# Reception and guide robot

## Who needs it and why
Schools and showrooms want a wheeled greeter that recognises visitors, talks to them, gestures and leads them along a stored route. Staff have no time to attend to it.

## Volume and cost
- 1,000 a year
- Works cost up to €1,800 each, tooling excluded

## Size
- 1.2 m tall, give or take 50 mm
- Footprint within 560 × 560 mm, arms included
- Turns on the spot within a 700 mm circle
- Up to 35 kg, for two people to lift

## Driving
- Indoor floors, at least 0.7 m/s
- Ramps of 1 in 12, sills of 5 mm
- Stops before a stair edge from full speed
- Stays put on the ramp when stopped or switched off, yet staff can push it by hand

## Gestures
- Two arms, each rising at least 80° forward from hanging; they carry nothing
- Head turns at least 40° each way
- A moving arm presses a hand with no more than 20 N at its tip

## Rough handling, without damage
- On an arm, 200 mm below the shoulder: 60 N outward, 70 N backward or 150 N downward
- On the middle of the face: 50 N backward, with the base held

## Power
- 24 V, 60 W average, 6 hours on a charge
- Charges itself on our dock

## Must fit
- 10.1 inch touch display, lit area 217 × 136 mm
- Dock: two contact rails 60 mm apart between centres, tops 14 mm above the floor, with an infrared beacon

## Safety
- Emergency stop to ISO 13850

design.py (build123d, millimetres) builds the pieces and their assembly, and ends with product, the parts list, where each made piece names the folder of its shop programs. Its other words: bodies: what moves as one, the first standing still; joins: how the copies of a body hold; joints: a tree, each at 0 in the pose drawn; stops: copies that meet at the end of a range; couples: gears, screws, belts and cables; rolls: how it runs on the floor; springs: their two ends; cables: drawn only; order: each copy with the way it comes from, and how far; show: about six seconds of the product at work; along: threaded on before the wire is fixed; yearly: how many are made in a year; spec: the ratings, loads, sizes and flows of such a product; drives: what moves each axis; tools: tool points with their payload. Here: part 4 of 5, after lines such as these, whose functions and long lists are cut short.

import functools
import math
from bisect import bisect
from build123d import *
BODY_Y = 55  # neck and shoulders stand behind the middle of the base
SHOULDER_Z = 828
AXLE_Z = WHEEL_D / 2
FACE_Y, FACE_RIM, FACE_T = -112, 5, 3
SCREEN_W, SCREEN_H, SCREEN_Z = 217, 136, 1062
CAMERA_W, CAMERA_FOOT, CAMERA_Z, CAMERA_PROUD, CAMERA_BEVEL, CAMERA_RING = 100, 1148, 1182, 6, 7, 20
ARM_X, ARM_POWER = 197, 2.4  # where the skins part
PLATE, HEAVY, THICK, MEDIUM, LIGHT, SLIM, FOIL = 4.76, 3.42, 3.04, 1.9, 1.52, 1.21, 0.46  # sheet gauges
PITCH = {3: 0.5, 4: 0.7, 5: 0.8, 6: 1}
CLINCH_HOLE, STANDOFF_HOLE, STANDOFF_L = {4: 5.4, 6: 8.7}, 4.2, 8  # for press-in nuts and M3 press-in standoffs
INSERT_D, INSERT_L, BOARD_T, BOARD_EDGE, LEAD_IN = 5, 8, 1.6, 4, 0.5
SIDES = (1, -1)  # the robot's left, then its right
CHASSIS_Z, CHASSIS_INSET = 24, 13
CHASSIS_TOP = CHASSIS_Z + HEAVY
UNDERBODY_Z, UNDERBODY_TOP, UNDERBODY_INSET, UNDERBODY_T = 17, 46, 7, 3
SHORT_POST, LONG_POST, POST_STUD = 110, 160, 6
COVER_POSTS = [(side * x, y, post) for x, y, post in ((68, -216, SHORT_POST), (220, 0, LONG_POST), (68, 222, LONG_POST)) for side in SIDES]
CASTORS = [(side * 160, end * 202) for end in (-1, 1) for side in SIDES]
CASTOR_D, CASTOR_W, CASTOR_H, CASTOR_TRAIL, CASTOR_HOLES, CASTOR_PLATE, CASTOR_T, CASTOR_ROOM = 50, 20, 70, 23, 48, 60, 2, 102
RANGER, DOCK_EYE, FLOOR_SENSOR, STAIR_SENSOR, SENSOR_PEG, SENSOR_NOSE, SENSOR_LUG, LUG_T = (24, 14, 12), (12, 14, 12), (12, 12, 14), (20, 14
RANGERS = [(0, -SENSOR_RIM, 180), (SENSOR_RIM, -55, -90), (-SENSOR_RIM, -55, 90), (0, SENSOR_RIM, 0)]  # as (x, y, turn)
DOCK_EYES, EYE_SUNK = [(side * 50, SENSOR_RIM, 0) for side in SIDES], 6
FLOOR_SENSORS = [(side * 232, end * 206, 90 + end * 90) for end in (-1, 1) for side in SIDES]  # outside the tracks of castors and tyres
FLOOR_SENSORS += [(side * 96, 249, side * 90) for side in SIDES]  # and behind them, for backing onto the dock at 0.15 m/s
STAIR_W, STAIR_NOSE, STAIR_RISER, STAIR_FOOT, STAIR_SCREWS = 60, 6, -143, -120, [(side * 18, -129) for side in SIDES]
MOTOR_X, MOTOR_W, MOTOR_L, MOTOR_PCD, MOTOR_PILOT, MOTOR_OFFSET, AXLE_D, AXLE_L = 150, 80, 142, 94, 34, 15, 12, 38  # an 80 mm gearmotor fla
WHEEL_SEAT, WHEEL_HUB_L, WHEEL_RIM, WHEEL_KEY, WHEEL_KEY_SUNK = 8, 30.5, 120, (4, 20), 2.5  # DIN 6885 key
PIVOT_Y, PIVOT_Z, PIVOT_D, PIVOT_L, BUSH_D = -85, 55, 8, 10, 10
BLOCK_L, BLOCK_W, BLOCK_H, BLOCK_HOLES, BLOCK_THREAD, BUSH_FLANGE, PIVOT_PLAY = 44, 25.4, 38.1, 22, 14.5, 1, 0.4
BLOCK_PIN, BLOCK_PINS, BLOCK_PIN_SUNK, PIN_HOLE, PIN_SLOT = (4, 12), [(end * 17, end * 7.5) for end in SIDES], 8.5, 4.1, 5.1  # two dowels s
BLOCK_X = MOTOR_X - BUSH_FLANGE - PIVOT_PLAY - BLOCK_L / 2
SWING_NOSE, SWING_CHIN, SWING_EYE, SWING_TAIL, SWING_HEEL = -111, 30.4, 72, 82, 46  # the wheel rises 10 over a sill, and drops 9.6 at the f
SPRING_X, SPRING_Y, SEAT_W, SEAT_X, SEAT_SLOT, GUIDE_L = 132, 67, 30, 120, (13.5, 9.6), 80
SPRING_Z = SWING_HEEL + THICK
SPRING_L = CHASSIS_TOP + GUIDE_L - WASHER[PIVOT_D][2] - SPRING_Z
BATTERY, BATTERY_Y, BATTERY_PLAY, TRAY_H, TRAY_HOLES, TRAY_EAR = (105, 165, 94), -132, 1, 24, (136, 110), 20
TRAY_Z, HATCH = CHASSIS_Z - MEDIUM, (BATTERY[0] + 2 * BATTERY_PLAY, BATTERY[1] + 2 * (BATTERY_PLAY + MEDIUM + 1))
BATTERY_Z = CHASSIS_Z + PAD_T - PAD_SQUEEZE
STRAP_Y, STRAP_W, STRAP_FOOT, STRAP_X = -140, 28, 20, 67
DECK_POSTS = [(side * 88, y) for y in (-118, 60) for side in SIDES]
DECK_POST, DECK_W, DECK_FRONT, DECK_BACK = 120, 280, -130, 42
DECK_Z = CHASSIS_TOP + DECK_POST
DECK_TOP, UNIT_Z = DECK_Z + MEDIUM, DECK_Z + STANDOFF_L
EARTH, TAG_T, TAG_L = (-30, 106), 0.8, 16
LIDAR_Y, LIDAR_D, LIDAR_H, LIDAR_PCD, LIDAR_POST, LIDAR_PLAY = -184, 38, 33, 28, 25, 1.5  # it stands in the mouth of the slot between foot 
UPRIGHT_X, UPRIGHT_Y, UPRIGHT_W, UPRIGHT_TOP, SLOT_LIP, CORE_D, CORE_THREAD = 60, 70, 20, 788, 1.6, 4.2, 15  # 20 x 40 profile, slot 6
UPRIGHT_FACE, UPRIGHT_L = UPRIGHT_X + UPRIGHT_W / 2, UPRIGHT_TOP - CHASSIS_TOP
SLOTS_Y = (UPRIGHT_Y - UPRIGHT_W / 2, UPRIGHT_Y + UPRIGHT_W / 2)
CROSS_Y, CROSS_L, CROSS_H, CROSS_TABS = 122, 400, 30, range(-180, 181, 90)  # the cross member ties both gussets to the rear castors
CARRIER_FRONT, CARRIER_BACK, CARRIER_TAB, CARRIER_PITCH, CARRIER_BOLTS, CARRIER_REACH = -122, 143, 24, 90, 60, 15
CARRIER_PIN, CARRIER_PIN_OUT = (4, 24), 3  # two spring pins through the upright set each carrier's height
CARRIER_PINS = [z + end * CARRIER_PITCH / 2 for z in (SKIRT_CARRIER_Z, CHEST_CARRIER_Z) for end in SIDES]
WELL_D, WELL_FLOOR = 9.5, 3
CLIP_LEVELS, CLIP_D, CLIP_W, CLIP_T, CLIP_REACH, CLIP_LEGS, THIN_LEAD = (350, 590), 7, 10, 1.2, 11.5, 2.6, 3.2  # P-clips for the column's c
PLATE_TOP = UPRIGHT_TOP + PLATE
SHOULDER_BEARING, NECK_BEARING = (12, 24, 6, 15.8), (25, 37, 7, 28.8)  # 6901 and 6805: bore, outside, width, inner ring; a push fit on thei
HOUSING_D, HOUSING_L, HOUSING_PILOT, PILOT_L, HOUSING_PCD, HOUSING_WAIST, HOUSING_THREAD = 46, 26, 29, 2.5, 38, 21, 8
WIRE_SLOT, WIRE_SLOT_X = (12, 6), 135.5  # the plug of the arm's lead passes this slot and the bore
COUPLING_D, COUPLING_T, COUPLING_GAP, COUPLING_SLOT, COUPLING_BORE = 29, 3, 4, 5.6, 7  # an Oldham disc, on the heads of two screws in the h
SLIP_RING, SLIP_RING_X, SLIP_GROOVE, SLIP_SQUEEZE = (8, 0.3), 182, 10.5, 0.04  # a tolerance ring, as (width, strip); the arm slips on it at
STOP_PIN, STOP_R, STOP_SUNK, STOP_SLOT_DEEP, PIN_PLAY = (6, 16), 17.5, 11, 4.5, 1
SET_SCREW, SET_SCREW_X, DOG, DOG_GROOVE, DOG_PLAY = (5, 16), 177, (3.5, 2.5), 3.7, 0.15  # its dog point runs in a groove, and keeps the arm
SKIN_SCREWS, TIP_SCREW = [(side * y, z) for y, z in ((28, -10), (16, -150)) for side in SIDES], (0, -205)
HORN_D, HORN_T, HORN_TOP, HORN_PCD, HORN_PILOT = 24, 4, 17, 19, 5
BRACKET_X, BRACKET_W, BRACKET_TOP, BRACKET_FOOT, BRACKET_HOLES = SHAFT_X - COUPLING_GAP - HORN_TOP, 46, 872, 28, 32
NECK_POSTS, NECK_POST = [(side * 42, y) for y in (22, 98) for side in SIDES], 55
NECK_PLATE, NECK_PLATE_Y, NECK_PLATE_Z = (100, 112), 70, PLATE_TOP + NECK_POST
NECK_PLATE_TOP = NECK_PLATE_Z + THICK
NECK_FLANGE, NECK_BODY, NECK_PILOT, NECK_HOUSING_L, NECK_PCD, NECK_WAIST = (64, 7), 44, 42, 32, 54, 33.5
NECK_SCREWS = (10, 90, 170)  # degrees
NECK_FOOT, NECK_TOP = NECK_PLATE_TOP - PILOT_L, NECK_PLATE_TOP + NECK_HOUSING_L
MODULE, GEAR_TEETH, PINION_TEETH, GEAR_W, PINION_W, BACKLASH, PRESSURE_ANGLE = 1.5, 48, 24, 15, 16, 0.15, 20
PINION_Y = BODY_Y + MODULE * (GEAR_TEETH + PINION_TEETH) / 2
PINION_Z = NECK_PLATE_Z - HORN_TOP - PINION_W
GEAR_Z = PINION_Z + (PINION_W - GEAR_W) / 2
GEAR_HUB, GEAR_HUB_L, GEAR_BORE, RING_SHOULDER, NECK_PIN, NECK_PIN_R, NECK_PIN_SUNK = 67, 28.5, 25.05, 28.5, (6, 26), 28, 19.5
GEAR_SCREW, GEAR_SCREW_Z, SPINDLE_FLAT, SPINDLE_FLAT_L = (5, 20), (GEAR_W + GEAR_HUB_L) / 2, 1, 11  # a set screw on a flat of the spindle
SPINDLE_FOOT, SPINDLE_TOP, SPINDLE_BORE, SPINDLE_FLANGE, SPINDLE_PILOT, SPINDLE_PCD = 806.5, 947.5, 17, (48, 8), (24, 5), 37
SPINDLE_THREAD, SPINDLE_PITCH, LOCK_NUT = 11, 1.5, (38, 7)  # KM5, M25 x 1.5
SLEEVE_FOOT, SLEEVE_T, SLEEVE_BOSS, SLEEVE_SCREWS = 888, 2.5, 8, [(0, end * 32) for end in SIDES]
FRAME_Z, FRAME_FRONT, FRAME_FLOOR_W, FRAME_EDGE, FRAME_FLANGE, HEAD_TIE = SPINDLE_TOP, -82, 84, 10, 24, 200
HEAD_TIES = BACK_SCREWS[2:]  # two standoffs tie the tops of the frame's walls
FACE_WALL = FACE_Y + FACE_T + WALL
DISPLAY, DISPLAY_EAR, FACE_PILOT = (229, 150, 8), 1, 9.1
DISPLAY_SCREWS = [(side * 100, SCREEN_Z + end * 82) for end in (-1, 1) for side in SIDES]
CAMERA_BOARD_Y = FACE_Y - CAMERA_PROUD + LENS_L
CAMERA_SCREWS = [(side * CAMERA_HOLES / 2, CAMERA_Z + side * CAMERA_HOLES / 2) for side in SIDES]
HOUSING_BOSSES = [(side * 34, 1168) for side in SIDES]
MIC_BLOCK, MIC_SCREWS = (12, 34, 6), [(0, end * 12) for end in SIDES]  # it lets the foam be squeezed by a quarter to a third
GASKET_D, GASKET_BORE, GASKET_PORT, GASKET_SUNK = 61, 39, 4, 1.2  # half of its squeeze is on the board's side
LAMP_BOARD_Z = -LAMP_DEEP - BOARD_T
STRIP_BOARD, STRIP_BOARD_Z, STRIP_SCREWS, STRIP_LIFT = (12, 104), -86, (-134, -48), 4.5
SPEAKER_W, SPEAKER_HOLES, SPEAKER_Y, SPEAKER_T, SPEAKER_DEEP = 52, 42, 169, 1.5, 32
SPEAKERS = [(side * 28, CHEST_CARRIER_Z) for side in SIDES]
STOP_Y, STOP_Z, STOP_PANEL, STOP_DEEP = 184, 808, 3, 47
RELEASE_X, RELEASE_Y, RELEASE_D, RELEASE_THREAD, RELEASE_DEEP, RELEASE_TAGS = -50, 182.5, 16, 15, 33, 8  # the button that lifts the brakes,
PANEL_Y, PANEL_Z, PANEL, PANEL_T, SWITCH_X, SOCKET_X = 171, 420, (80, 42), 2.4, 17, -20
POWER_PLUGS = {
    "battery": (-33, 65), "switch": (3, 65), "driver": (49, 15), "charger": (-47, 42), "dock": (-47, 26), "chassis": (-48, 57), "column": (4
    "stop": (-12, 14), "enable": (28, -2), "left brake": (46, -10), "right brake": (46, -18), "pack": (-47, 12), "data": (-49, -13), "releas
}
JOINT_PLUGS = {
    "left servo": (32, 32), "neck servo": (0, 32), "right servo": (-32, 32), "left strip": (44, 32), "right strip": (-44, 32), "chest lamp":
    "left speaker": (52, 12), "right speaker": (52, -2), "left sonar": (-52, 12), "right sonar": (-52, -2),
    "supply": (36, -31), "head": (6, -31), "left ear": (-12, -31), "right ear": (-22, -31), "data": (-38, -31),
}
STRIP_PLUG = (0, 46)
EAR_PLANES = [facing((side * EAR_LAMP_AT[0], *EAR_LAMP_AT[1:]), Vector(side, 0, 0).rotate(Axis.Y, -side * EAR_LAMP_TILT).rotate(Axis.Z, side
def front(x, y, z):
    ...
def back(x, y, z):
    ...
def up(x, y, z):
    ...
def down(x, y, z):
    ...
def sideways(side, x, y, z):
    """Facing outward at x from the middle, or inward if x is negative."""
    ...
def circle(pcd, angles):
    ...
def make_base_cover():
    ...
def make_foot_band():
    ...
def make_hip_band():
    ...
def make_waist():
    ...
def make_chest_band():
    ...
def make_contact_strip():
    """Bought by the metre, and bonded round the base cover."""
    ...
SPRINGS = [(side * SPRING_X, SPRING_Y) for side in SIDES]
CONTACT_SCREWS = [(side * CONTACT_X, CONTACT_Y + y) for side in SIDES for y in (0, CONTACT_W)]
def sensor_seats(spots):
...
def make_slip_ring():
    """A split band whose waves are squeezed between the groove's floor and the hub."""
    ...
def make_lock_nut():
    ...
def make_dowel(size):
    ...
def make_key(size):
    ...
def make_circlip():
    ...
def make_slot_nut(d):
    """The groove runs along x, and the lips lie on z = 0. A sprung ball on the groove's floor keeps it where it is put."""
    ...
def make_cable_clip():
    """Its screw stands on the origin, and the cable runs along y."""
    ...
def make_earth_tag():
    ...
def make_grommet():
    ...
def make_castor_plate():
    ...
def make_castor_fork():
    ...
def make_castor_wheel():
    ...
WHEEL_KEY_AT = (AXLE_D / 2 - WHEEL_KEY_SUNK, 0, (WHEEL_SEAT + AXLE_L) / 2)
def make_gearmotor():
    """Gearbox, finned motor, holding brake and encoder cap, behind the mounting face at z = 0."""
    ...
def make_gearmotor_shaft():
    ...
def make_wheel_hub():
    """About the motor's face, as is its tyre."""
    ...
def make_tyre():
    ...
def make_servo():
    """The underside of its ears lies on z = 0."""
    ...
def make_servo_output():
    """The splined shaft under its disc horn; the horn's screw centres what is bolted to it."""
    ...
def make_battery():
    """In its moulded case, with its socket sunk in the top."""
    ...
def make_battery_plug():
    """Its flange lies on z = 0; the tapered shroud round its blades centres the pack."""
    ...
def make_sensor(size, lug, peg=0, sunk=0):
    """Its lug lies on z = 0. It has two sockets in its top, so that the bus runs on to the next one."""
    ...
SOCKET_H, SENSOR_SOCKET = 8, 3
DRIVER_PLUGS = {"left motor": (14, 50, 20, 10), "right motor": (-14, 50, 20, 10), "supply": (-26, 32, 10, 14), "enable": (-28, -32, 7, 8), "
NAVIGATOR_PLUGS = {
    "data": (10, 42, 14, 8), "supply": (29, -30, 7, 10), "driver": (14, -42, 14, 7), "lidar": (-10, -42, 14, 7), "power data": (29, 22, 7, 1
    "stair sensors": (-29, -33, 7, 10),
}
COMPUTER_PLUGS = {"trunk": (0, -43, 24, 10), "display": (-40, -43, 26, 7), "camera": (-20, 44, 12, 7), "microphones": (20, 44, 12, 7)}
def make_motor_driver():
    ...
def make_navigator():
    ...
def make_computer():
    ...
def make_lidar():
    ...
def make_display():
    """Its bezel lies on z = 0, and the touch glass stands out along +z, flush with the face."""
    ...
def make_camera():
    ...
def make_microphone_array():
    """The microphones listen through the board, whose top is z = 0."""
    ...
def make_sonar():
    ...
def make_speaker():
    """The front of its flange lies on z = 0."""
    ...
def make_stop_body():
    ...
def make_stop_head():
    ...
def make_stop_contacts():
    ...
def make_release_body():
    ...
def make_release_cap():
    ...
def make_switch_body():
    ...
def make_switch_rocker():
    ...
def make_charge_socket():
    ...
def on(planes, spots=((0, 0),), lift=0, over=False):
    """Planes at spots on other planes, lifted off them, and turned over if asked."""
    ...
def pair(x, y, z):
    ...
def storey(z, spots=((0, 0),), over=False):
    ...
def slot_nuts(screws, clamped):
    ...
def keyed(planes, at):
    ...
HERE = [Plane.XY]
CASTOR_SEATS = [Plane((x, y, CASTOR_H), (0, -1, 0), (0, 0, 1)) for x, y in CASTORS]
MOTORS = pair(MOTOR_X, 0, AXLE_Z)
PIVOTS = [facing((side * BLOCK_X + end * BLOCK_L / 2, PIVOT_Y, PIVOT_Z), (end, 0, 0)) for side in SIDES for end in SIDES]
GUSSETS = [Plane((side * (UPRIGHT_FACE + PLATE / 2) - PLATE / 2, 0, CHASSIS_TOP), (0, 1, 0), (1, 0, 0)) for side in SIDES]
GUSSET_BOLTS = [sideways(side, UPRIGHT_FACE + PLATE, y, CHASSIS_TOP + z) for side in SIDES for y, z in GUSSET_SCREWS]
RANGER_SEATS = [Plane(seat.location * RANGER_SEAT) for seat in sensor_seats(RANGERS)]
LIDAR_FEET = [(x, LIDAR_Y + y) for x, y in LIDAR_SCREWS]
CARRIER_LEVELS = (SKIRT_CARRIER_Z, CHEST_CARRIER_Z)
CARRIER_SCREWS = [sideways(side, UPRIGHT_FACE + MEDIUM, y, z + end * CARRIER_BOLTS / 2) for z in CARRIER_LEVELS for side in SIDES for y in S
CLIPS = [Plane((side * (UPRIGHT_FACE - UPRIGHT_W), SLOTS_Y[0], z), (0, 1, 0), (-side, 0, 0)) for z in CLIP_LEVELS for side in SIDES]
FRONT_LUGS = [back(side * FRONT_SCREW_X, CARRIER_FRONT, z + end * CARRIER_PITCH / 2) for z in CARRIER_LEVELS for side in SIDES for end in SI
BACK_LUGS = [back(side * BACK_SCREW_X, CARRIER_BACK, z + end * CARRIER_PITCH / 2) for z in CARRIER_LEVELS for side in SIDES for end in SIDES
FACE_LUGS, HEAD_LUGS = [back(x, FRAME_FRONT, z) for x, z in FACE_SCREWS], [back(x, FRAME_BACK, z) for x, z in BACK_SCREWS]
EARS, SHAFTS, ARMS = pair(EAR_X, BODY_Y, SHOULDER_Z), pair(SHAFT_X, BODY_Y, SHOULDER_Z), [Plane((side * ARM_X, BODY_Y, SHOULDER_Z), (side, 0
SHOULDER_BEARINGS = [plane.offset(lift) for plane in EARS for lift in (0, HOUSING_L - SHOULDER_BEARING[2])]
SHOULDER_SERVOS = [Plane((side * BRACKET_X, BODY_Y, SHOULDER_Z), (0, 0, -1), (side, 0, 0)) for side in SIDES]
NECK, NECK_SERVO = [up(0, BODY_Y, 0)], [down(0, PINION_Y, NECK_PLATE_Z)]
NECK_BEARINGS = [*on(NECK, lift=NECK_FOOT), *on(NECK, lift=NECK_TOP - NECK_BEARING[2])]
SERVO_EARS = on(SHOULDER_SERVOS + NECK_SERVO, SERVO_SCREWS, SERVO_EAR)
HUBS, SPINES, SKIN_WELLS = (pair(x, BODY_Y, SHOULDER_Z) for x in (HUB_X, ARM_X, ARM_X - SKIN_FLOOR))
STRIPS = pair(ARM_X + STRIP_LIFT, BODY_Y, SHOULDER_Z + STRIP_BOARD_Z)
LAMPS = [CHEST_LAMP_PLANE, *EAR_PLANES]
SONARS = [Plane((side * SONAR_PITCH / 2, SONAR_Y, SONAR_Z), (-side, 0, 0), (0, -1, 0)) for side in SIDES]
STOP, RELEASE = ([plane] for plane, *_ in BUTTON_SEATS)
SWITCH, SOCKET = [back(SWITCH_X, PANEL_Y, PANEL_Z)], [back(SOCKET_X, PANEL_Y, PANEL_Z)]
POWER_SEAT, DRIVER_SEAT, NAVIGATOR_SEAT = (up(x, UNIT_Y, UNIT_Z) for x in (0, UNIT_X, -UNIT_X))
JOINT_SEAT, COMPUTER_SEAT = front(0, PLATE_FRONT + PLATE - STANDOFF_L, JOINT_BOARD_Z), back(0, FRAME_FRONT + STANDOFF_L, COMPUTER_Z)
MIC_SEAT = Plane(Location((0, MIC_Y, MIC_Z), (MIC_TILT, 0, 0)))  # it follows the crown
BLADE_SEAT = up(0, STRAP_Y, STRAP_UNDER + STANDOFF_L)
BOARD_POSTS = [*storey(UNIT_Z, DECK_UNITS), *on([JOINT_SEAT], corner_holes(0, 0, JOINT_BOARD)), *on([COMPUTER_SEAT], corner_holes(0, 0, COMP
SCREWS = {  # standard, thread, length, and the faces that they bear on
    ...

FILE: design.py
    "Skin screw": ("TAPPING", 2.2, 9.5, on(SKIN_WELLS, SKIN_SCREWS, over=True)),
    "Tip screw": ("TAPPING", 2.2, 6.5, on(SKIN_WELLS, [TIP_SCREW], over=True)),
    "Strip screw": ("TAPPING", 2.2, 6.5, on(STRIPS, [(0, z - STRIP_BOARD_Z) for z in STRIP_SCREWS], BOARD_T)),
    "Neck post screw": ("ISO7380", 4, 12, [*storey(UPRIGHT_TOP, NECK_POSTS, True), *storey(NECK_PLATE_TOP, NECK_POSTS)]),
    "Neck housing screw": ("ISO7380", 4, 10, on(NECK, circle(NECK_PCD, NECK_SCREWS), NECK_PLATE_Z, True)),
    "Pinion screw": ("ISO4762", 3, 20, on(NECK_SERVO, HORN_SCREWS, HORN_TOP + PINION_W)),
    "Lamp screw": ("TAPPING", 2.2, 6.5, on(LAMPS, LAMP_SCREWS, LAMP_BOARD_Z, True)),
    "Speaker screw": ("TAPPING", 2.9, 9.5, [front(x, SPEAKER_Y - SPEAKER_T, z) for x, z in speaker_screws()]),
    "Sleeve screw": ("TAPPING", 2.9, 9.5, on(NECK, SLEEVE_SCREWS, FRAME_Z + THICK)),
    "Head frame screw": ("ISO7380", 4, 10, on(NECK, SPINDLE_SCREWS, FRAME_Z + THICK)),
    "Face screw": ("ISO7380", 4, 10, on(FACE_LUGS, lift=THICK)),
    "Tie screw": ("ISO7380", 4, 10, [front(x, FRAME_FRONT, z) for x, z in HEAD_TIES]),
    "Head back screw": ("ISO7045", 4, 12, on(HEAD_LUGS, lift=WELL_FLOOR)),
    "Display screw": ("TAPPING", 2.9, 9.5, [back(x, FACE_WALL + DISPLAY[2], z) for x, z in DISPLAY_SCREWS]),
    "Camera screw": ("TAPPING", 2.9, 9.5, [back(x, CAMERA_BOARD_Y + BOARD_T, z) for x, z in CAMERA_SCREWS]),
    "Camera housing screw": ("TAPPING", 2.9, 9.5, [back(x, FACE_WALL, z) for x, z in HOUSING_BOSSES]),
    "Microphone screw": ("TAPPING", 2.2, 6.5, on([MIC_SEAT], MIC_SCREWS, -BOARD_T, True)),
}
PLACES = {
    **{name: screw[3] for name, screw in SCREWS.items()},
    **dict.fromkeys(("Base cover", "Underbody", "Foot band", "Skirt front", "Skirt back", "Hip band", "Waist", "Chest band", "Chest front", "Chest back", "Head front", "Head back"), HERE),
    **dict.fromkeys(("Left swing bracket", "Right swing bracket", "Shoulder plate", "Head frame", "Stair bracket", "Contact strip"), HERE),
    # base
    "Chassis": storey(CHASSIS_Z),
    "Castor bridge": storey(CASTOR_H, CASTORS),
    "Castor nut": on(CASTOR_SEATS, CASTOR_SCREWS, THICK),
    "Gusset": GUSSETS,
    "Cross member": [front(0, CROSS_Y + THICK / 2, CHASSIS_TOP)],
    **dict.fromkeys(("Castor plate", "Castor fork", "Castor wheel"), CASTOR_SEATS),
    **dict.fromkeys(("Gearmotor", "Gearmotor shaft", "Wheel hub", "Tyre"), MOTORS),
    "Wheel key": keyed(MOTORS, WHEEL_KEY_AT),
    "Wheel washer": on(MOTORS, lift=WHEEL_SEAT + WHEEL_HUB_L),
    "Pivot block": storey(CHASSIS_TOP, [(side * BLOCK_X, PIVOT_Y) for side in SIDES]),
    "Block dowel": storey(CHASSIS_TOP + BLOCK_PIN_SUNK, BLOCK_DOWELS, True),
    "Pivot bush": on(PIVOTS, lift=PIVOT_PLAY + BUSH_FLANGE, over=True),
    "Pivot screw": PIVOTS,
    "Spring": storey(SPRING_Z, SPRINGS),
    "Spring washer": storey(SPRING_Z + SPRING_L, SPRINGS),
    "Spring guide": storey(CHASSIS_TOP, SPRINGS),
    "Guide nut": storey(CHASSIS_Z, SPRINGS, True),
    "Battery tray": [up(0, BATTERY_Y, TRAY_Z)],
    "Battery pad": [up(0, BATTERY_Y, CHASSIS_Z)],
    "Battery": [up(0, BATTERY_Y, BATTERY_Z)],
    "Battery strap": [up(0, STRAP_Y, CHASSIS_TOP)],
    "Battery plug": [BLADE_SEAT],
    "Sensor bracket": sensor_seats(RANGERS),
    "Range sensor": RANGER_SEATS,
    "Stair sensor": STAIR_SEATS,
    "Dock sensor": sensor_seats(DOCK_EYES),
    "Floor sensor": sensor_seats(FLOOR_SENSORS),
    "Earth tag": storey(CHASSIS_TOP, [EARTH]),
    "Deck post": storey(CHASSIS_TOP, DECK_POSTS),
    "Deck": storey(DECK_Z),
    "Board standoff": on(BOARD_POSTS, lift=-STANDOFF_L),
    "Power board": [POWER_SEAT],
    "Motor driver": [DRIVER_SEAT],
    "Navigation computer": [NAVIGATOR_SEAT],
    "Lidar post": storey(DECK_TOP + LIDAR_POST, LIDAR_FEET, True),
    "Lidar": [up(0, LIDAR_Y, DECK_TOP + LIDAR_POST)],
    "Short cover post": [down(x, y, CHASSIS_TOP + post) for x, y, post in COVER_POSTS if post == SHORT_POST],
    "Long cover post": [down(x, y, CHASSIS_TOP + post) for x, y, post in COVER_POSTS if post == LONG_POST],
    "Insert": [*[down(x, y, CHASSIS_TOP + post) for x, y, post in COVER_POSTS], *FRONT_LUGS, *FACE_LUGS],
    "Dock contact": storey(UNDERBODY_Z, CONTACT_SCREWS[::2]),
    "Contact nut": storey(UNDERBODY_Z + UNDERBODY_T, CONTACT_SCREWS),
    # column and skirt
    "Upright": storey(CHASSIS_TOP, [(side * UPRIGHT_X, UPRIGHT_Y) for side in SIDES]),
    "Carrier pin": [sideways(side, UPRIGHT_FACE + CARRIER_PIN_OUT, UPRIGHT_Y, z) for side in SIDES for z in CARRIER_PINS],
    "Slot nut": slot_nuts(GUSSET_BOLTS, PLATE) + slot_nuts(CARRIER_SCREWS, MEDIUM),
    "Carrier washer": CARRIER_SCREWS,
    "Cable clip": CLIPS,
    "Clip nut": slot_nuts(CLIPS, 0),
    "Clip washer": on(CLIPS, lift=CLIP_LEGS),
    "Carrier": [Plane((side * UPRIGHT_FACE, 0, z), (side, 0, 0), (0, 0, side)) for z in CARRIER_LEVELS for side in SIDES],
    "Clinch nut": [
        *on(BACK_LUGS, lift=-MEDIUM, over=True), *storey(UPRIGHT_TOP, BRACKET_SCREWS, True), *on(HEAD_LUGS[:2], lift=-THICK, over=True),
        *on(RANGER_SEATS, [RANGER_LUG], -SLIM, True), *on(STAIR_SEATS, [EYE_LUG], -MEDIUM, True), *storey(DECK_Z, STAIR_SCREWS, True),
        *storey(CHASSIS_TOP, TRAY_SCREWS), *storey(CHASSIS_Z, [*STRAP_SCREWS, EARTH, *SENSOR_SCREWS], True),
    ],
    **dict.fromkeys(("Main switch", "Switch rocker"), SWITCH),
    "Charge socket": SOCKET,
    "Socket nut": on(SOCKET, lift=-PANEL_T, over=True),
    # shoulders and arms
    "Grommet": on(NECK, lift=PLATE_TOP),
    "Joint board": [JOINT_SEAT],
    "Shoulder housing": EARS,
    **dict.fromkeys(("Shoulder bearing outer ring", "Shoulder bearing inner ring"), SHOULDER_BEARINGS),
    "Servo bracket": [Plane((side * BRACKET_X, BODY_Y, PLATE_TOP), (side, 0, 0), (0, 0, 1)) for side in SIDES],
    **dict.fromkeys(("Servo", "Servo output"), SHOULDER_SERVOS + NECK_SERVO),
    "Servo washer": SERVO_EARS,
    "Shoulder shaft": SHAFTS,
    "Coupling disc": on(SHAFTS, lift=-(COUPLING_GAP + COUPLING_T) / 2),
    "Slip ring": pair(SLIP_RING_X, BODY_Y, SHOULDER_Z),
    "Circlip": on(EARS, lift=HOUSING_L),
    "Arm hub": HUBS,
    "Arm stop pin": [on([hub], [spot], STOP_SUNK, True)[0] for hub, spot in zip(HUBS, STOP_PIN_HOLES)],
    "Arm spine": SPINES,
    "Set screw": storey(SHOULDER_Z + SLIP_GROOVE / 2 + DOG_PLAY + SET_SCREW[1], [(side * SET_SCREW_X, BODY_Y) for side in SIDES]),
    **dict.fromkeys(("Arm inner skin", "Arm outer skin", "Strip frame", "Strip lens"), ARMS),
    "Strip board": STRIPS,
    # neck
    "Neck post": storey(PLATE_TOP, NECK_POSTS),
    "Neck plate": on(NECK, lift=NECK_PLATE_Z),
    "Neck housing": on(NECK, lift=NECK_PLATE_TOP),
    **dict.fromkeys(("Neck bearing outer ring", "Neck bearing inner ring"), NECK_BEARINGS),
    "Neck spacer": on(NECK, lift=NECK_FOOT + NECK_BEARING[2]),
    "Neck spindle": on(NECK, lift=SPINDLE_FOOT),
    "Gear screw": [sideways(1, NECK_BEARING[0] / 2 - SPINDLE_FLAT + GEAR_SCREW[1], BODY_Y, GEAR_Z + GEAR_SCREW_Z)],
    "Neck gear": on(NECK, lift=GEAR_Z),
    "Neck stop pin": on(NECK, [(0, -NECK_PIN_R)], GEAR_Z + GEAR_HUB_L - NECK_PIN_SUNK),
    "Lock nut": on(NECK, lift=GEAR_Z, over=True),
    "Neck pinion": [up(0, PINION_Y, PINION_Z)],
    "Neck sleeve": on(NECK, lift=SLEEVE_FOOT),
    # chest
    **dict.fromkeys(("Chest lamp cup", "Chest lens"), LAMPS[:1]),
    "Lamp board": on(LAMPS, lift=LAMP_BOARD_Z),
    **dict.fromkeys(("Sonar bezel", "Sonar"), SONARS),
    "Speaker": [back(x, SPEAKER_Y, z) for x, z in SPEAKERS],
    **dict.fromkeys(("Stop button", "Stop button head", "Stop button contacts"), STOP),
    "Stop button nut": on(STOP, lift=-STOP_PANEL, over=True),
    **dict.fromkeys(("Release button", "Release button cap"), RELEASE),
    "Release button nut": on(RELEASE, lift=-STOP_PANEL, over=True),
    # head
    "Computer": [COMPUTER_SEAT],
    "Head tie": [back(x, FRAME_FRONT + THICK, z) for x, z in HEAD_TIES],
    **dict.fromkeys(("Face panel", "Camera housing"), [front(0, FACE_Y + FACE_T, 0)]),
    "Display": [front(0, FACE_WALL, SCREEN_Z)],
    "Camera": [front(0, CAMERA_BOARD_Y, CAMERA_Z)],
    **dict.fromkeys(("Microphone array", "Microphone block"), [MIC_SEAT]),
    "Microphone gasket": on([MIC_SEAT], lift=-GASKET_SUNK),
    **dict.fromkeys(("Ear lamp cup", "Ear lens"), EAR_PLANES),
}


def placed(name, piece=None):
    piece = piece or make_screw(*SCREWS[name][:3])
    return [plane.location * piece for plane in PLACES[name]]


if __name__ == "__main__":
    assembly = Compound(children=[
        *placed("Base cover", make_base_cover()),  # Base cover
        *placed("Underbody", make_underbody()),  # Underbody
        *placed("Foot band", make_foot_band()),  # Foot band
        *placed("Contact strip", make_contact_strip()),  # Contact strip
        *placed("Skirt front", make_skirt_front()),  # Skirt front
        *placed("Skirt back", make_skirt_back()),  # Skirt back
        *placed("Hip band", make_hip_band()),  # Hip band
        *placed("Waist", make_waist()),  # Waist
        *placed("Chest band", make_chest_band()),  # Chest band
        *placed("Chest front", make_chest_front()),  # Chest front
        *placed("Chest back", make_chest_back()),  # Chest back
        *placed("Head front", make_head_front()),  # Head front
        *placed("Head back", make_head_back()),  # Head back
        *placed("Left swing bracket", make_left_swing_bracket()),  # Left swing bracket
        *placed("Right swing bracket", make_right_swing_bracket()),  # Right swing bracket
        *placed("Shoulder plate", make_shoulder_plate()),  # Shoulder plate
        *placed("Head frame", make_head_frame()),  # Head frame
        *placed("Chassis", make_chassis()),  # Chassis
        *placed("Castor bridge", make_castor_bridge()),  # Castor bridge
        *placed("Castor nut", make_clinch_nut(6, 11, 4)),  # Castor nut
        *placed("Gusset", make_gusset()),  # Gusset
        *placed("Cross member", make_cross_member()),  # Cross member
        *placed("Castor plate", make_castor_plate()),  # Castor plate
        *placed("Castor fork", make_castor_fork()),  # Castor fork
        *placed("Castor wheel", make_castor_wheel()),  # Castor wheel
        *placed("Gearmotor", make_gearmotor()),  # Gearmotor
        *placed("Gearmotor shaft", make_gearmotor_shaft()),  # Gearmotor shaft
        *placed("Wheel hub", make_wheel_hub()),  # Wheel hub
        *placed("Tyre", make_tyre()),  # Tyre
        *placed("Wheel key", make_key(WHEEL_KEY)),  # Wheel key
        *placed("Wheel washer", make_tube(15, 5.3, 0, 1)),  # Wheel washer
        *placed("Pivot block", make_pivot_block()),  # Pivot block
        *placed("Block dowel", make_dowel(BLOCK_PIN)),  # Block dowel
        *placed("Pivot bush", make_pivot_bush()),  # Pivot bush
        *placed("Pivot screw", make_shoulder_screw(PIVOT_L)),  # Pivot screw
        *placed("Spring", make_spring()),  # Spring
        *placed("Spring washer", make_washer(8)),  # Spring washer
        *placed("Spring guide", make_shoulder_screw(GUIDE_L)),  # Spring guide
        *placed("Guide nut", make_locking_nut(6, 10, 5.2, 7)),  # Guide nut
        *placed("Battery tray", make_battery_tray()),  # Battery tray
        *placed("Battery pad", make_battery_pad()),  # Battery pad
        *placed("Battery", make_battery()),  # Battery
        *placed("Battery strap", make_battery_strap()),  # Battery strap
        *placed("Battery plug", make_battery_plug()),  # Battery plug
        *placed("Sensor bracket", make_sensor_bracket()),  # Sensor bracket
        *placed("Range sensor", make_sensor(RANGER, RANGER_LUG, SENSOR_PEG)),  # Range sensor
        *placed("Dock sensor", make_sensor(DOCK_EYE, EYE_LUG, sunk=EYE_SUNK)),  # Dock sensor
        *placed("Floor sensor", make_sensor(FLOOR_SENSOR, FLOOR_LUG, SENSOR_NOSE)),  # Floor sensor
        *placed("Stair bracket", make_stair_bracket()),  # Stair bracket
        *placed("Stair sensor", make_sensor(STAIR_SENSOR, EYE_LUG, SENSOR_PEG)),  # Stair sensor
        *placed("Earth tag", make_earth_tag()),  # Earth tag
        *placed("Deck post", make_post(4, DECK_POST, 0)),  # Deck post
        *placed("Deck", make_deck()),  # Deck
        *placed("Board standoff", make_tube(STANDOFF_HOLE, 3, 0, STANDOFF_L)),  # Board standoff
        *placed("Power board", make_power_board()),  # Power board
        *placed("Motor driver", make_motor_driver()),  # Motor driver
        *placed("Navigation computer", make_navigator()),  # Navigation computer
        *placed("Lidar post", make_post(3, LIDAR_POST, POST_STUD)),  # Lidar post
        *placed("Lidar", make_lidar()),  # Lidar
        *placed("Short cover post", make_post(4, SHORT_POST, POST_STUD)),  # Short cover post
        *placed("Long cover post", make_post(4, LONG_POST, POST_STUD)),  # Long cover post
        *placed("Insert", make_tube(INSERT_D, 4, -INSERT_L, 0)),  # Insert

        *placed("Dock contact", make_dock_contact()),  # Dock contact
        *placed("Contact nut", make_locking_nut(3, 5.5, 2.4, 4)),  # Contact nut
        *placed("Upright", make_upright()),  # Upright
        *placed("Carrier pin", make_spring_pin()),  # Carrier pin
        *placed("Slot nut", make_slot_nut(5)),  # Slot nut
        *placed("Carrier washer", make_washer(5)),  # Carrier washer
        *placed("Cable clip", make_cable_clip()),  # Cable clip
        *placed("Clip nut", make_slot_nut(4)),  # Clip nut
        *placed("Clip washer", make_washer(4)),  # Clip washer
        *placed("Carrier", make_carrier()),  # Carrier
        *placed("Clinch nut", make_clinch_nut(4, 7.9, 2)),  # Clinch nut
        *placed("Main switch", make_switch_body()),  # Main switch
        *placed("Switch rocker", make_switch_rocker()),  # Switch rocker
        *placed("Charge socket", make_charge_socket()),  # Charge socket
        *placed("Socket nut", make_nut(12, 14, 4.3)),  # Socket nut
        *placed("Grommet", make_grommet()),  # Grommet
        *placed("Joint board", make_joint_board()),  # Joint board
        *placed("Shoulder housing", make_shoulder_housing()),  # Shoulder housing
        *placed("Shoulder bearing outer ring", make_bearing_ring(SHOULDER_BEARING, True)),  # Shoulder bearing outer ring
        *placed("Shoulder bearing inner ring", make_bearing_ring(SHOULDER_BEARING, False)),  # Shoulder bearing inner ring
        *placed("Servo bracket", make_servo_bracket()),  # Servo bracket
        *placed("Servo", make_servo()),  # Servo
        *placed("Servo output", make_servo_output()),  # Servo output
        *placed("Servo washer", make_washer(3)),  # Servo washer
        *placed("Shoulder shaft", make_shoulder_shaft()),  # Shoulder shaft
        *placed("Coupling disc", make_coupling_disc()),  # Coupling disc
        *placed("Slip ring", make_slip_ring()),  # Slip ring
        *placed("Circlip", make_circlip()),  # Circlip
        *placed("Arm hub", make_arm_hub()),  # Arm hub
        *placed("Arm stop pin", make_dowel(STOP_PIN)),  # Arm stop pin
        *placed("Arm spine", make_arm_spine()),  # Arm spine
        *placed("Set screw", make_set_screw(SET_SCREW, DOG)),  # Set screw
        *placed("Arm inner skin", make_arm_inner_skin()),  # Arm inner skin
        *placed("Arm outer skin", make_arm_outer_skin()),  # Arm outer skin
        *placed("Strip frame", make_strip_frame()),  # Strip frame
        *placed("Strip lens", make_strip_lens()),  # Strip lens
        *placed("Strip board", make_strip_board()),  # Strip board
        *placed("Neck post", make_post(4, NECK_POST, 0)),  # Neck post
        *placed("Neck plate", make_neck_plate()),  # Neck plate
        *placed("Neck housing", make_neck_housing()),  # Neck housing
        *placed("Neck bearing outer ring", make_bearing_ring(NECK_BEARING, True)),  # Neck bearing outer ring
        *placed("Neck bearing inner ring", make_bearing_ring(NECK_BEARING, False)),  # Neck bearing inner ring
        *placed("Neck spacer", make_neck_spacer()),  # Neck spacer
        *placed("Neck spindle", make_neck_spindle()),  # Neck spindle
        *placed("Gear screw", make_set_screw(GEAR_SCREW)),  # Gear screw
        *placed("Neck gear", make_neck_gear()),  # Neck gear
        *placed("Neck stop pin", make_dowel(NECK_PIN)),  # Neck stop pin
        *placed("Lock nut", make_lock_nut()),  # Lock nut
        *placed("Neck pinion", make_neck_pinion()),  # Neck pinion
        *placed("Neck sleeve", make_neck_sleeve()),  # Neck sleeve
        *placed("Chest lamp cup", make_chest_lamp_cup()),  # Chest lamp cup
        *placed("Chest lens", make_chest_lens()),  # Chest lens
        *placed("Lamp board", make_lamp_board()),  # Lamp board
        *placed("Sonar bezel", make_sonar_bezel()),  # Sonar bezel
        *placed("Sonar", make_sonar()),  # Sonar
        *placed("Speaker", make_speaker()),  # Speaker
        *placed("Stop button", make_stop_body()),  # Stop button
        *placed("Stop button head", make_stop_head()),  # Stop button head
        *placed("Stop button contacts", make_stop_contacts()),  # Stop button contacts
        *placed("Stop button nut", make_tube(29, 22, 0, 6)),  # Stop button nut
        *placed("Release button", make_release_body()),  # Release button
        *placed("Release button cap", make_release_cap()),  # Release button cap
        *placed("Release button nut", make_nut(RELEASE_D, 18, 3)),  # Release button nut
        *placed("Computer", make_computer()),  # Computer
        *placed("Head tie", make_post(4, HEAD_TIE, 0)),  # Head tie
        *placed("Face panel", make_face_panel()),  # Face panel
        *placed("Camera housing", make_camera_housing()),  # Camera housing
        *placed("Display", make_display()),  # Display
        *placed("Camera", make_camera()),  # Camera
        *placed("Microphone array", make_microphone_array()),  # Microphone array
        *placed("Microphone block", make_microphone_block()),  # Microphone block
        *placed("Microphone gasket", make_microphone_gasket()),  # Microphone gasket
        *placed("Ear lamp cup", make_ear_lamp_cup()),  # Ear lamp cup
        *placed("Ear lens", make_ear_lens()),  # Ear lens
        *placed("Castor screw"),  # Castor screw
        *placed("Motor screw"),  # Motor screw
        *placed("Wheel screw"),  # Wheel screw
        *placed("Block screw"),  # Block screw
        *placed("Upright screw"),  # Upright screw
        *placed("Gusset screw"),  # Gusset screw
        *placed("Tray screw"),  # Tray screw
        *placed("Strap screw"),  # Strap screw
        *placed("Earth screw"),  # Earth screw
        *placed("Sensor screw"),  # Sensor screw
        *placed("Range sensor screw"),  # Range sensor screw
        *placed("Stair sensor screw"),  # Stair sensor screw
        *placed("Stair bracket screw"),  # Stair bracket screw
        *placed("Deck post screw"),  # Deck post screw
        *placed("Deck screw"),  # Deck screw
        *placed("Board screw"),  # Board screw
        *placed("Lidar screw"),  # Lidar screw
        *placed("Contact screw"),  # Contact screw
        *placed("Cover screw"),  # Cover screw
        *placed("Carrier screw"),  # Carrier screw
        *placed("Clip screw"),  # Clip screw
        *placed("Front shell screw"),  # Front shell screw
        *placed("Back shell screw"),  # Back shell screw
        *placed("Housing screw"),  # Housing screw
        *placed("Servo screw"),  # Servo screw
        *placed("Horn screw"),  # Horn screw
        *placed("Shaft screw"),  # Shaft screw
        *placed("Bracket screw"),  # Bracket screw
        *placed("Arm screw"),  # Arm screw
        *placed("Skin screw"),  # Skin screw
        *placed("Tip screw"),  # Tip screw
        *placed("Strip screw"),  # Strip screw
        *placed("Neck post screw"),  # Neck post screw
        *placed("Neck housing screw"),  # Neck housing screw
        *placed("Pinion screw"),  # Pinion screw
        *placed("Lamp screw"),  # Lamp screw
        *placed("Speaker screw"),  # Speaker screw
        *placed("Sleeve screw"),  # Sleeve screw
        *placed("Head frame screw"),  # Head frame screw
        *placed("Face screw"),  # Face screw
        *placed("Tie screw"),  # Tie screw
        *placed("Head back screw"),  # Head back screw
        *placed("Display screw"),  # Display screw
        *placed("Camera screw"),  # Camera screw
        *placed("Camera housing screw"),  # Camera housing screw
        *placed("Microphone screw"),  # Microphone screw
    ])


# ---------------------------------------------------------------- the product
def copies(*names):
    return [f"{name}-{k + 1}" for name in names for k in range(len(PLACES[name]))]


def share(k, of, *names):
    """The kth of so many equal shares of the copies of each piece."""
    return [copy for name in names for copy in copies(name)[k * len(PLACES[name]) // of : (k + 1) * len(PLACES[name]) // of]]


def numbers(vector):
    return [round(v, 3) for v in vector]


def put(names, way=None, travel=30):
    """Steps that bring copies in, each along its own z unless a way is given."""
    steps = {}
    for copy in names:
        piece, number = copy.rsplit("-", 1)
        steps.setdefault(tuple(numbers(way or PLACES[piece][int(number) - 1].z_dir)), []).append(copy)
    return [{"put": together, "from": list(way), "travel": travel} for way, together in steps.items()]


def each(names, way=None, travel=30):
    return [step for copy in names for step in put([copy], way, travel)]


def built(name, steps, *path):
    """A group that is built aside, and then brought in; the path leads from its place outward."""
    return [{"group": name, "steps": steps}, {"put": [f"@{name}"], "path": [numbers(move) for move in path]}]


def made(name, material, finish, **more):
    return {name: {"folder": name.lower().replace(" ", "_"), "material": material, "finish": finish, **more}}


def bought(name, sold_as, material, finish, grams, *threads, **more):
    return {name: {"bought": sold_as, "material": material, "finish": finish, "grams": grams, **({"threads": list(threads)} if threads else {}), **more}}


def thread(male, d, start, end, at=(0, 0), pitch=None):
    return {"male": male, "d": d, "pitch": pitch or PITCH[d], "from": numbers((*at, start)), "to": numbers((*at, end))}


def post(name, d, length, stud):
    kind = f"male-female hexagon standoff M{d} x {length} + {stud}" if stud else f"hexagon standoff M{d} x {length}, female-female"
    foot = thread(True, d, 0, -stud) if stud else thread(False, d, 0, POST_THREAD[d])
    return bought(name, f"{kind}, brass", "brass", "brass", round(make_post(d, length, stud).volume * 0.0085), foot, thread(False, d, length, length - POST_THREAD[d]))


def meets_chassis(y, z):
    """The angle of the swing bracket at which this corner of it comes down on the chassis."""
    y, z = y - PIVOT_Y, z - PIVOT_Z
    return round(math.copysign(math.degrees(math.asin((PIVOT_Z - CHASSIS_TOP) / math.hypot(y, z)) - math.atan2(-z, abs(y))), -y), 2)


def socket(seat, spot=(0, 0), high=BOARD_T, body="base"):
    """The end of a lead, with its z pointing out along the lead."""
    return body, seat.from_local_coords((*spot[:2], high)), seat.z_dir


def lead(d, colour, start, *way):
    """A cable from one socket to another. A point on its way is on the body of the point before it, unless it names one."""
    *middle, end = way
    bodies, points = [start[0]], [start[1]]
    for point in middle:
        named = isinstance(point[0], str)
        bodies.append(point[0] if named else bodies[-1])
        points.append(Vector(point[named:]))
    bodies, points = [*bodies, end[0]], [*points, end[1]]
    headings = [start[2], *[((b - p).normalized() * (p - a).length + (p - a).normalized() * (b - p).length).normalized() for a, p, b in zip(points, points[1:], points[2:])], -end[2]]
    return {"d": d, "finish": f"{colour} rubber", "through": [[body, numbers(point), numbers(heading)] for body, point, heading in zip(bodies, points, headings)]}


def power(name):
    return socket(POWER_SEAT, POWER_PLUGS[name])


def joint(name):
    return socket(JOINT_SEAT, JOINT_PLUGS[name])


def driver(name):
    return socket(DRIVER_SEAT, DRIVER_PLUGS[name], BOARD_T + 3)


def navigator(name):
    return socket(NAVIGATOR_SEAT, NAVIGATOR_PLUGS[name], BOARD_T + 3)


def computer(name):
    return socket(COMPUTER_SEAT, COMPUTER_PLUGS[name], BOARD_T + 3, "head")


def behind(seat, deep, body="base"):
    return socket(on([seat], lift=-deep, over=True)[0], high=0, body=body)


HANDS = list(enumerate(zip(("left", "right"), SIDES)))
CORNERS = list(enumerate(f"{end} {hand} castor" for end in ("front", "rear") for hand in ("left", "right")))
UP, DOWN, FORE, AFT = (0, 0, 1), (0, 0, -1), (0, -1, 0), (0, 1, 0)
SWING_RANGE = [meets_chassis(SWING_TAIL, SWING_HEEL), meets_chassis(SWING_NOSE, SWING_CHIN)]
WHITE, SILVER, BLACK, BLUE, COATED = "white paint", "#b4b7bc paint", "black plastic", "#1597f0 plastic", "dark grey paint"
STEEL, SHEET, BAR = "mild steel S235", "aluminium 5052-H32", "aluminium 6061-T6"
GEARMOTOR = "brushless gear motor 24 V 60 W, 3000 rpm, 30:1, 80 mm flange, Hall sensors, encoder and spring-applied brake 24 V 4 W, 0.1 N m"
WHEEL = "drive wheel 150 x 36, rubber tyre on aluminium hub, bore 12 with keyway"
CASTOR = "swivel castor, top plate 60 x 60, 50 x 20 rubber, 40 kg"
BUS_SERVO = "serial bus servo 12 V, 345:1 steel gears, 12-bit magnetic encoder, 4.9 N m, with disc horn"
STOP_BUTTON = "latching mushroom stop button for a 22 mm hole, twist release, two break contacts 10 A"
PUSH_BUTTON = "momentary flush push button for a 16 mm hole, one make contact, 24 V 2 A"
ROCKER = "snap-in rocker switch, 26 mm round bezel, 24 V 20 A"
DC_SOCKET = "charging socket for a 5.5 x 2.5 plug, with M12 nut, 24 V 5 A"
INSERTS, CLINCH_NUTS, SLOT_NUTS, STANDOFFS, BOARD_SCREWS = (copies(name) for name in ("Insert", "Clinch nut", "Slot nut", "Board standoff", "Board screw"))
INSERTS = {"Base cover-1": INSERTS[:6], "Skirt front-1": INSERTS[6:10], "Chest front-1": INSERTS[10:14], "Head front-1": INSERTS[14:]}
CLINCH_NUTS = {
    **{carrier: CLINCH_NUTS[2 * k : 2 * k + 2] for k, carrier in enumerate(copies("Carrier"))}, "Shoulder plate-1": CLINCH_NUTS[8:12], "Head frame-1": CLINCH_NUTS[12:14],
    **{bracket: [CLINCH_NUTS[14 + k]] for k, bracket in enumerate(copies("Sensor bracket"))}, "Stair bracket-1": CLINCH_NUTS[18:20], "Deck-1": CLINCH_NUTS[20:22], "Chassis-1": CLINCH_NUTS[22:],
}
CLINCH_NUTS.update({bridge: share(k, 4, "Castor nut") for k, bridge in enumerate(copies("Castor bridge"))})
STANDOFFS, BOARD_SCREWS = ({"Deck-1": row[:14], "Shoulder plate-1": row[14:18], "Head frame-1": row[18:22], "Battery strap-1": row[22:]} for row in (STANDOFFS, BOARD_SCREWS))
LOCKED = (("Wheel screw", "Gearmotor shaft"), ("Pivot screw", "Pivot block"), ("Set screw", "Arm hub"))
LAMP_SETS = list(enumerate(zip(copies("Chest lamp cup", "Ear lamp cup"), copies("Chest lens", "Ear lens"), ("Chest front-1", "Head back-1", "Head back-1"))))


def drive_unit(k, hand, side):
    def mine(*names):
        return share(k, 2, *names)

    return built(f"{hand} drive", [
        {"put": [f"{hand.title()} swing bracket-1"]}, *put(mine("Pivot bush"), travel=10), *put(mine("Pivot block"), travel=50), *put(mine("Block dowel")), *put(mine("Pivot screw")),
        *put(mine("Gearmotor", "Gearmotor shaft"), (-side, 0, 0), 60), *put(mine("Motor screw")), *put(mine("Wheel key")), *put(mine("Wheel hub", "Tyre"), travel=50), *each(mine("Wheel washer", "Wheel screw")),
    ], (0, 0, 150))


def carriers(level):
    steps = put(SLOT_NUTS[8 + 8 * level : 16 + 8 * level], UP, UPRIGHT_TOP - CARRIER_LEVELS[level] + CARRIER_BOLTS)
    for k, (hand, side) in HANDS:
        carrier = f"Carrier-{2 * level + k + 1}"
        steps += built(f"{hand} {('skirt', 'chest')[level]} carrier", [{"put": [carrier]}, *put(CLINCH_NUTS[carrier])], (side * 4, 0, 0), (0, 0, 450))
    return steps + put(share(level, 2, "Carrier washer")) + put(share(level, 2, "Carrier screw"))


def lamp(k, cup, lens):
    return built(f"lamp {k + 1}", [{"put": [cup]}, *put([lens]), *put(share(k, 3, "Lamp board"), -LAMPS[k].z_dir), *put(share(k, 3, "Lamp screw"))], LAMPS[k].z_dir * 40)


def shoulder(k, hand, side):
    """The bare hub is pressed on with 500 N, against an anvil under the shaft's flange, until the floor of its bore meets the shaft; the coupling and the servo follow."""

    def mine(*names):
        return share(k, 2, *names)

    inner, outer = ([f"Shoulder bearing {ring} ring-{2 * k + n}" for ring in ("outer", "inner")] for n in (1, 2))
    return [
        *built(f"{hand} bearing housing", [{"put": mine("Shoulder housing")}, *put(inner, (-side, 0, 0)), *put(outer)], (side * 30, 0, 0)), *put(mine("Housing screw")),
        *built(f"{hand} shaft", [{"put": mine("Shoulder shaft")}, *put(mine("Shaft screw"))], (-side * 60, 0, 0), (0, 0, 100)), *each(mine("Circlip", "Slip ring")),
        *built(f"{hand} hub", [{"put": mine("Arm hub")}, *put(mine("Arm stop pin"))], (side * 40, 0, 0)), *put(mine("Set screw")), *put(mine("Coupling disc"), (-side, 0, 0)),
        *built(f"{hand} shoulder drive", [
            {"put": mine("Servo bracket")}, *put(share(k, 3, "Servo", "Servo output"), travel=40), *put(share(k, 3, "Servo washer")), *put(share(k, 3, "Servo screw")), *put(mine("Horn screw")),
        ], (-side * 10, 0, 0), (0, 0, 100)),
        *put(mine("Bracket screw")),
    ]


def arm(k, hand, side):
    """Its lead is plugged in before the skins are shut, and the free plug goes through the shaft. The arm is screwed to its hub through the strip's window, which lens and frame then close."""

    def mine(*names):
        return share(k, 2, *names)

    out = (side, 0, 0)
    return [
        *built(f"{hand} arm", [
            {"put": mine("Arm inner skin")}, *put(mine("Arm spine"), out), *put(mine("Strip board")), *put(mine("Strip screw")), *put(mine("Arm outer skin"), out), *put(mine("Skin screw", "Tip screw")),
        ], (side * 40, 0, 0)),
        *put(mine("Arm screw")), *each(mine("Strip frame", "Strip lens"), out),
    ]


def arm_lead(k, hand, side):
    """Two 0.8 mm wires in a silicone sheath, with a JST SH plug at each end. It loops over the shaft, and runs through its slot and bore."""
    body, y, z, slot = f"{hand} arm", BODY_Y, SHOULDER_Z, WIRE_SLOT_X - 2
    loop = [(side * 62, -24, 782), (side * 104, 8, 832), (side * 118, 46, 874), (side * 128, 72, 874)]
    inside = [(side * slot, y, z + 8), (side * (slot + 8), y, z), (side * (slot + 16), y, z), (side * (ARM_X - 8), y, z), (side * ARM_X, y, z), (side * (ARM_X + 7.5), y, z - 7.5), (side * (ARM_X + 7.5), y, z - 20)]
    return lead(2, "red", joint(f"{hand} strip"), *loop, (body, side * slot, y, z + 22), *inside, (body, STRIPS[k].from_local_coords((*STRIP_PLUG, BOARD_T + 1.5)), Vector(UP)))


def motor_lead(k, hand, d, deep):
    """Where a lead leaves the back of a gearmotor's brake or encoder cap."""
    return socket(back(SIDES[k] * (MOTOR_X - deep), d / 2, AXLE_Z + MOTOR_OFFSET), high=0, body=f"{hand} swing")


def sensor_bus(start, *stops):
    """The four-core leads from one sensor to the next; each stop is a copy, and the way to it."""
    leads, tops = [], {"Range sensor": RANGER[2], "Dock sensor": DOCK_EYE[2] - EYE_SUNK, "Floor sensor": FLOOR_SENSOR[2], "Stair sensor": STAIR_SENSOR[2]}
    for name, k, *way in stops:
        near, far = sorted((socket(PLACES[name][k], (side * SENSOR_SOCKET, 0), tops[name] - SENSOR_SOCKET) for side in SIDES), key=lambda end: (end[1] - Vector(way[-1])).length)
        leads.append(lead(3, "grey", start, *way, near))
        start = far
    return leads


def up_column(side, place=None):
    """The way of a lead through the two clips on an upright; three thin ones lie round the middle."""
    dx, dy = (0, 0) if place is None else circle(CLIP_D - THIN_LEAD, (90, 210, 330))[place]
    x, y = side * (UPRIGHT_FACE - UPRIGHT_W - CLIP_T - CLIP_D / 2) + dx, SLOTS_Y[0] - CLIP_REACH + dy
    return [(x, y, z + step) for z in CLIP_LEVELS for step in (-20, 0, 20)]


def release_wire(side):
    """One of the pair from the power board to the release button's tags; together they take a thin lead's place in the clips."""
    x, y = POWER_PLUGS["release"]
    way = [(-16, 10, 230), (-38, 46, 292), *up_column(-1, 0), (-42, 72, 652), (-40, 102, 608), (-42, 118, 660), (-46, 112, 770), (RELEASE_X, 124, 802)]
    tag = socket(front(RELEASE_X + side * RELEASE_TAGS / 2, RELEASE_Y - RELEASE_DEEP, STOP_Z), high=0)
    return lead(THIN_LEAD / 2, "red", socket(POWER_SEAT, (x + side * 1.25, y)), *[(point[0] + side * THIN_LEAD / 4, *point[1:]) for point in way], tag)


def to_skirt_back(x):
    """The way of a lead to the switch or the socket, with its service loop."""
    return [(x, 60, 252), (x, 94, 232), (x, 128, 236), (x, 130, 310), (x, 118, 396)]


def through_neck(x):
    """The way of a lead from under the joint board, up through the grommet and the spindle."""
    return [(x, 30, 664), (x, BODY_Y, 725), (x, BODY_Y, PLATE_TOP), ("head", x, BODY_Y, SPINDLE_FOOT + 50), (x, BODY_Y, FRAME_Z + 8)]


product = {
    "name": "Reception and guide robot",
    "yearly": 1000,
    "pieces": {
        **{key: piece for name in ("Base cover", "Skirt front", "Skirt back", "Waist", "Chest front", "Chest back", "Head front", "Head back", "Camera housing", "Arm inner skin", "Arm outer skin") for key, piece in made(name, "ABS", WHITE).items()},
        **{key: piece for name in ("Foot band", "Hip band", "Chest band") for key, piece in made(name, "ABS", SILVER).items()},
        **{key: piece for name in ("Underbody", "Chest lamp cup", "Ear lamp cup", "Sonar bezel", "Strip frame", "Microphone block") for key, piece in made(name, "ABS", BLACK).items()},
        **{key: piece for name in ("Chest lens", "Ear lens", "Strip lens") for key, piece in made(name, "acrylic", BLUE).items()},
        **{key: piece for name in ("Chassis", "Castor bridge", "Gusset", "Cross member") for key, piece in made(name, STEEL, COATED).items()},
        **{key: piece for name in ("Left swing bracket", "Right swing bracket", "Battery tray", "Battery strap", "Servo bracket", "Neck plate") for key, piece in made(name, STEEL, "zinc steel").items()},
        **{key: piece for name in ("Deck", "Stair bracket", "Carrier", "Shoulder plate", "Arm spine", "Head frame") for key, piece in made(name, SHEET, "aluminium").items()},
        **{key: piece for name in ("Pivot block", "Shoulder housing", "Arm hub", "Neck housing", "Neck spacer") for key, piece in made(name, BAR, "aluminium").items()},
        **{key: piece for name in ("Neck pinion", "Coupling disc") for key, piece in made(name, "acetal (POM)", "white plastic").items()},
        **{key: piece for name in ("Power board", "Joint board", "Lamp board", "Strip board") for key, piece in made(name, "FR4", "green plastic").items()},
        **{key: piece for name in ("Battery pad", "Microphone gasket") for key, piece in made(name, "foam", "black rubber").items()},
        **made("Neck sleeve", "ABS", "#c4c6c9 plastic"),
        **made("Sensor bracket", STEEL, "black paint"),
        **made("Face panel", "acrylic", BLACK),
        **made("Neck gear", BAR, "aluminium"),
        **made("Neck spindle", BAR, "aluminium", threads=[thread(True, NECK_BEARING[0], 0, SPINDLE_THREAD, pitch=SPINDLE_PITCH)]),
        **made("Upright", "aluminium 6063-T6", "aluminium"),
        **made("Shoulder shaft", "free-cutting steel 11SMnPb30", "blackened steel"),
        **made("Spring", "spring steel", "blackened steel"),
        **made("Dock contact", "phosphor bronze", "nickel", flexible=True),
        **{name: {"bought": f"{standard} {'M' * (standard != 'TAPPING')}{d}x{length}"} for name, (standard, d, length, _) in SCREWS.items()},
        **{name: {"bought": size} for name, size in {
            "Spring washer": "ISO7089 M8", "Carrier washer": "ISO7089 M5", "Clip washer": "ISO7089 M4", "Servo washer": "ISO7089 M3", "Guide nut": "ISO7040 M6", "Contact nut": "ISO10511 M3",
            "Insert": "INSERT M4x8", "Clinch nut": "CLINCH M4", "Castor nut": "CLINCH M6", "Board standoff": "STANDOFF M3x8", "Gear screw": "ISO4026 M5x20", "Arm stop pin": "ISO2338 6x16", "Block dowel": "ISO2338 4x12",
            "Shoulder bearing outer ring": "BEARING 6901", "Shoulder bearing inner ring": "BEARING 6901", "Neck bearing outer ring": "BEARING 6805", "Neck bearing inner ring": "BEARING 6805",
        }.items()},
        **post("Deck post", 4, DECK_POST, 0), **post("Short cover post", 4, SHORT_POST, POST_STUD), **post("Long cover post", 4, LONG_POST, POST_STUD),
        **post("Lidar post", 3, LIDAR_POST, POST_STUD), **post("Neck post", 4, NECK_POST, 0), **post("Head tie", 4, HEAD_TIE, 0),
        **bought("Castor plate", CASTOR, "zinc steel", "zinc steel", 86), **bought("Castor fork", CASTOR, "zinc steel", "zinc steel", 93), **bought("Castor wheel", CASTOR, "rubber", "grey rubber", 33),
        **bought("Gearmotor", GEARMOTOR, "aluminium", "black paint", 2400, *[thread(False, 6, 0, -14, spot) for spot in MOTOR_SCREWS]),
        **bought("Gearmotor shaft", GEARMOTOR, "steel C45", "bright steel", 70, thread(False, 5, AXLE_L, AXLE_L - 12)),
        **bought("Wheel hub", WHEEL, "aluminium", "aluminium", 295), **bought("Tyre", WHEEL, "rubber", "black rubber", 250),
        **bought("Wheel key", "parallel key DIN6885 A 4 x 4 x 20, steel C45", "steel C45", "bright steel", 2.4),
        **bought("Set screw", "set screw with dog point ISO 4028 M5 x 16, 45H", "alloy steel 12.9", "blackened steel", 2, thread(True, 5, 0, DOG[1] + 0.6 - SET_SCREW[1])),
        **bought("Carrier pin", "slotted spring pin ISO 8752 4 x 24, heavy duty, 11.24 kN", "spring steel", "blackened steel", 1.4),
        **bought("Neck stop pin", "grooved pin ISO 8745 6 x 26, grooved for half its length, steel", "free-cutting steel", "bright steel", 5.7),
        **bought("Wheel washer", "large or penny washer ISO7093 M5, 15 x 1, zinc steel", "mild steel", "zinc steel", 1.2),
        **bought("Pivot bush", "flanged plain bush 8 x 10 x 5.5, flange 15, plastic", "filled pa6 with solid lubricant", "dark grey plastic", 0.4),
        **bought("Pivot screw", "shoulder screw 8 x 10, M6, ISO 7379, 12.9", "alloy steel 12.9", "blackened steel", 11, thread(True, 6, -2.6, -11)),
        **bought("Spring guide", "shoulder screw 8 x 80, M6, ISO 7379, 12.9", "alloy steel 12.9", "blackened steel", 39, thread(True, 6, -2.6, -11)),
        **bought("Slot nut", "T-slot nut for profile 20, slot 6, M5, with sprung ball, steel", "mild steel", "zinc steel", 2.7, thread(False, 5, 1.3, -3.1)),
        **bought("Clip nut", "T-slot nut for profile 20, slot 6, M4, with sprung ball, steel", "mild steel", "zinc steel", 2.9, thread(False, 4, 1.3, -3.1)),
        **bought("Cable clip", "nylon P-clip 7 mm, 10 wide, M4, black", "pa6", BLACK, 0.7, flexible=True),
        **bought("Circlip", "shaft circlip DIN 471 12 x 1, groove 11.5 x 1.1", "spring steel", "blackened steel", 0.5, flexible=True),
        **bought("Lock nut", "slotted lock nut KM5, DIN 981, M25x1.5, 38 x 7", "mild steel", "bright steel", 31, thread(False, 25, 0, LOCK_NUT[1], pitch=SPINDLE_PITCH)),
        **bought("Slip ring", "tolerance ring 12 x 8 for a shaft groove of 10.5, strip 0.3, slips at 3 N m", "stainless spring steel 301", "bright steel", 0.7, flexible=True),
        **bought("Earth tag", "crimp ring terminal M4, 1.5 mm2, tinned copper", "copper", "nickel", 0.8),
        **bought("Grommet", "nylon snap bushing for a 20 mm hole in a panel to 4.8 mm", "pa6", BLACK, 1, flexible=True),
        **bought("Servo", BUS_SERVO, "aluminium", "black paint", 66), **bought("Servo output", BUS_SERVO, "aluminium", "aluminium", 8, *[thread(False, 3, HORN_TOP, HORN_TOP - HORN_T, spot) for spot in HORN_SCREWS]),
        **bought("Battery", "lithium battery pack 24 V 20 Ah in a moulded case, with protection board, thermistor, fuel gauge and blade socket", "lithium cells in a PC-ABS case", "#2a4f9c plastic", 3300),
        **bought("Contact strip", "pressure-sensitive contact strip 25 x 5.5, 2 m, with end resistor and lead", "rubber", "black rubber", 250, flexible=True),
        **bought("Battery plug", "blind-mate battery plug with flange, two blades 30 A and four signal pins", "pa6, glass-filled", BLACK, 14),
        **bought("Range sensor", "solid-state infrared range sensor 120 x 28 degrees, 2 m, 5 V 0.4 W, RS-485", "ABS", BLACK, 6),
        **bought("Floor sensor", "infrared drop sensor, 10 to 100 mm, 5 V 0.1 W, RS-485", "ABS", BLACK, 3),
        **bought("Stair sensor", "time-of-flight distance sensor, 2 degree beam, 0.05 to 4 m, 100 Hz, 5 V 0.3 W, RS-485", "ABS", BLACK, 5),
        **bought("Dock sensor", "infrared receiver for the dock's beacon, 38 kHz, 5 V 0.1 W, RS-485", "ABS", BLACK, 3),
        **bought("Motor driver", "two-channel brushless motor driver 24 V, 2 x 10 A, with isolated enable input and heat sink", "FR4 and aluminium", "green plastic", 190),
        **bought("Navigation computer", "navigation computer 5 V 8 W, with inertial sensor and heat sink", "FR4 and aluminium", "green plastic", 110),
        **bought("Computer", "Android computer board 3.5 inch, 12 V 10 W, with wireless LAN and heat sink", "FR4 and aluminium", "green plastic", 170),
        **bought("Lidar", "360 degree time-of-flight lidar, 38 mm, 5 V 1.5 W, 25 m", "ABS", "#9a9da1 plastic", 46, *[thread(False, 3, 0, POST_THREAD[3], spot) for spot in LIDAR_SCREWS]),
        **bought("Display", "touch display 10.1 inch 1280 x 800, 12 V 4 W", "glass", "#14224a plastic", 420),
        **bought("Camera", "USB camera module 38 x 38 with M12 lens, 5 V 1 W", "FR4 and glass", BLACK, 18),
        **bought("Microphone array", "USB ring of six microphones, 62 mm, 5 V 0.5 W", "FR4", "green plastic", 12),
        **bought("Sonar", "ultrasonic transducer 16 mm, 40 kHz", "aluminium", "#55585c paint", 3),
        **bought("Speaker", "loudspeaker 52 mm square, 4 ohm, 5 W, with a gasket on its rim", "zinc steel", "black paint", 106),
        **bought("Stop button", STOP_BUTTON, "pa6", BLACK, 14, thread(True, 22, -13, -0.5, pitch=1.5)), **bought("Stop button head", STOP_BUTTON, "pa6", "red plastic", 14),
        **bought("Stop button nut", STOP_BUTTON, "pa6", "grey plastic", 4, thread(False, 22, 0, 6, pitch=1.5)), **bought("Stop button contacts", STOP_BUTTON, "pa6", "grey plastic", 28),
        **bought("Release button", PUSH_BUTTON, "stainless steel and pa6", "bright steel", 10, thread(True, RELEASE_D, -RELEASE_THREAD, 0, pitch=1)), **bought("Release button cap", PUSH_BUTTON, "stainless steel", "bright steel", 2),
        **bought("Release button nut", PUSH_BUTTON, "brass", "nickel", 2, thread(False, RELEASE_D, 0, 3, pitch=1)),
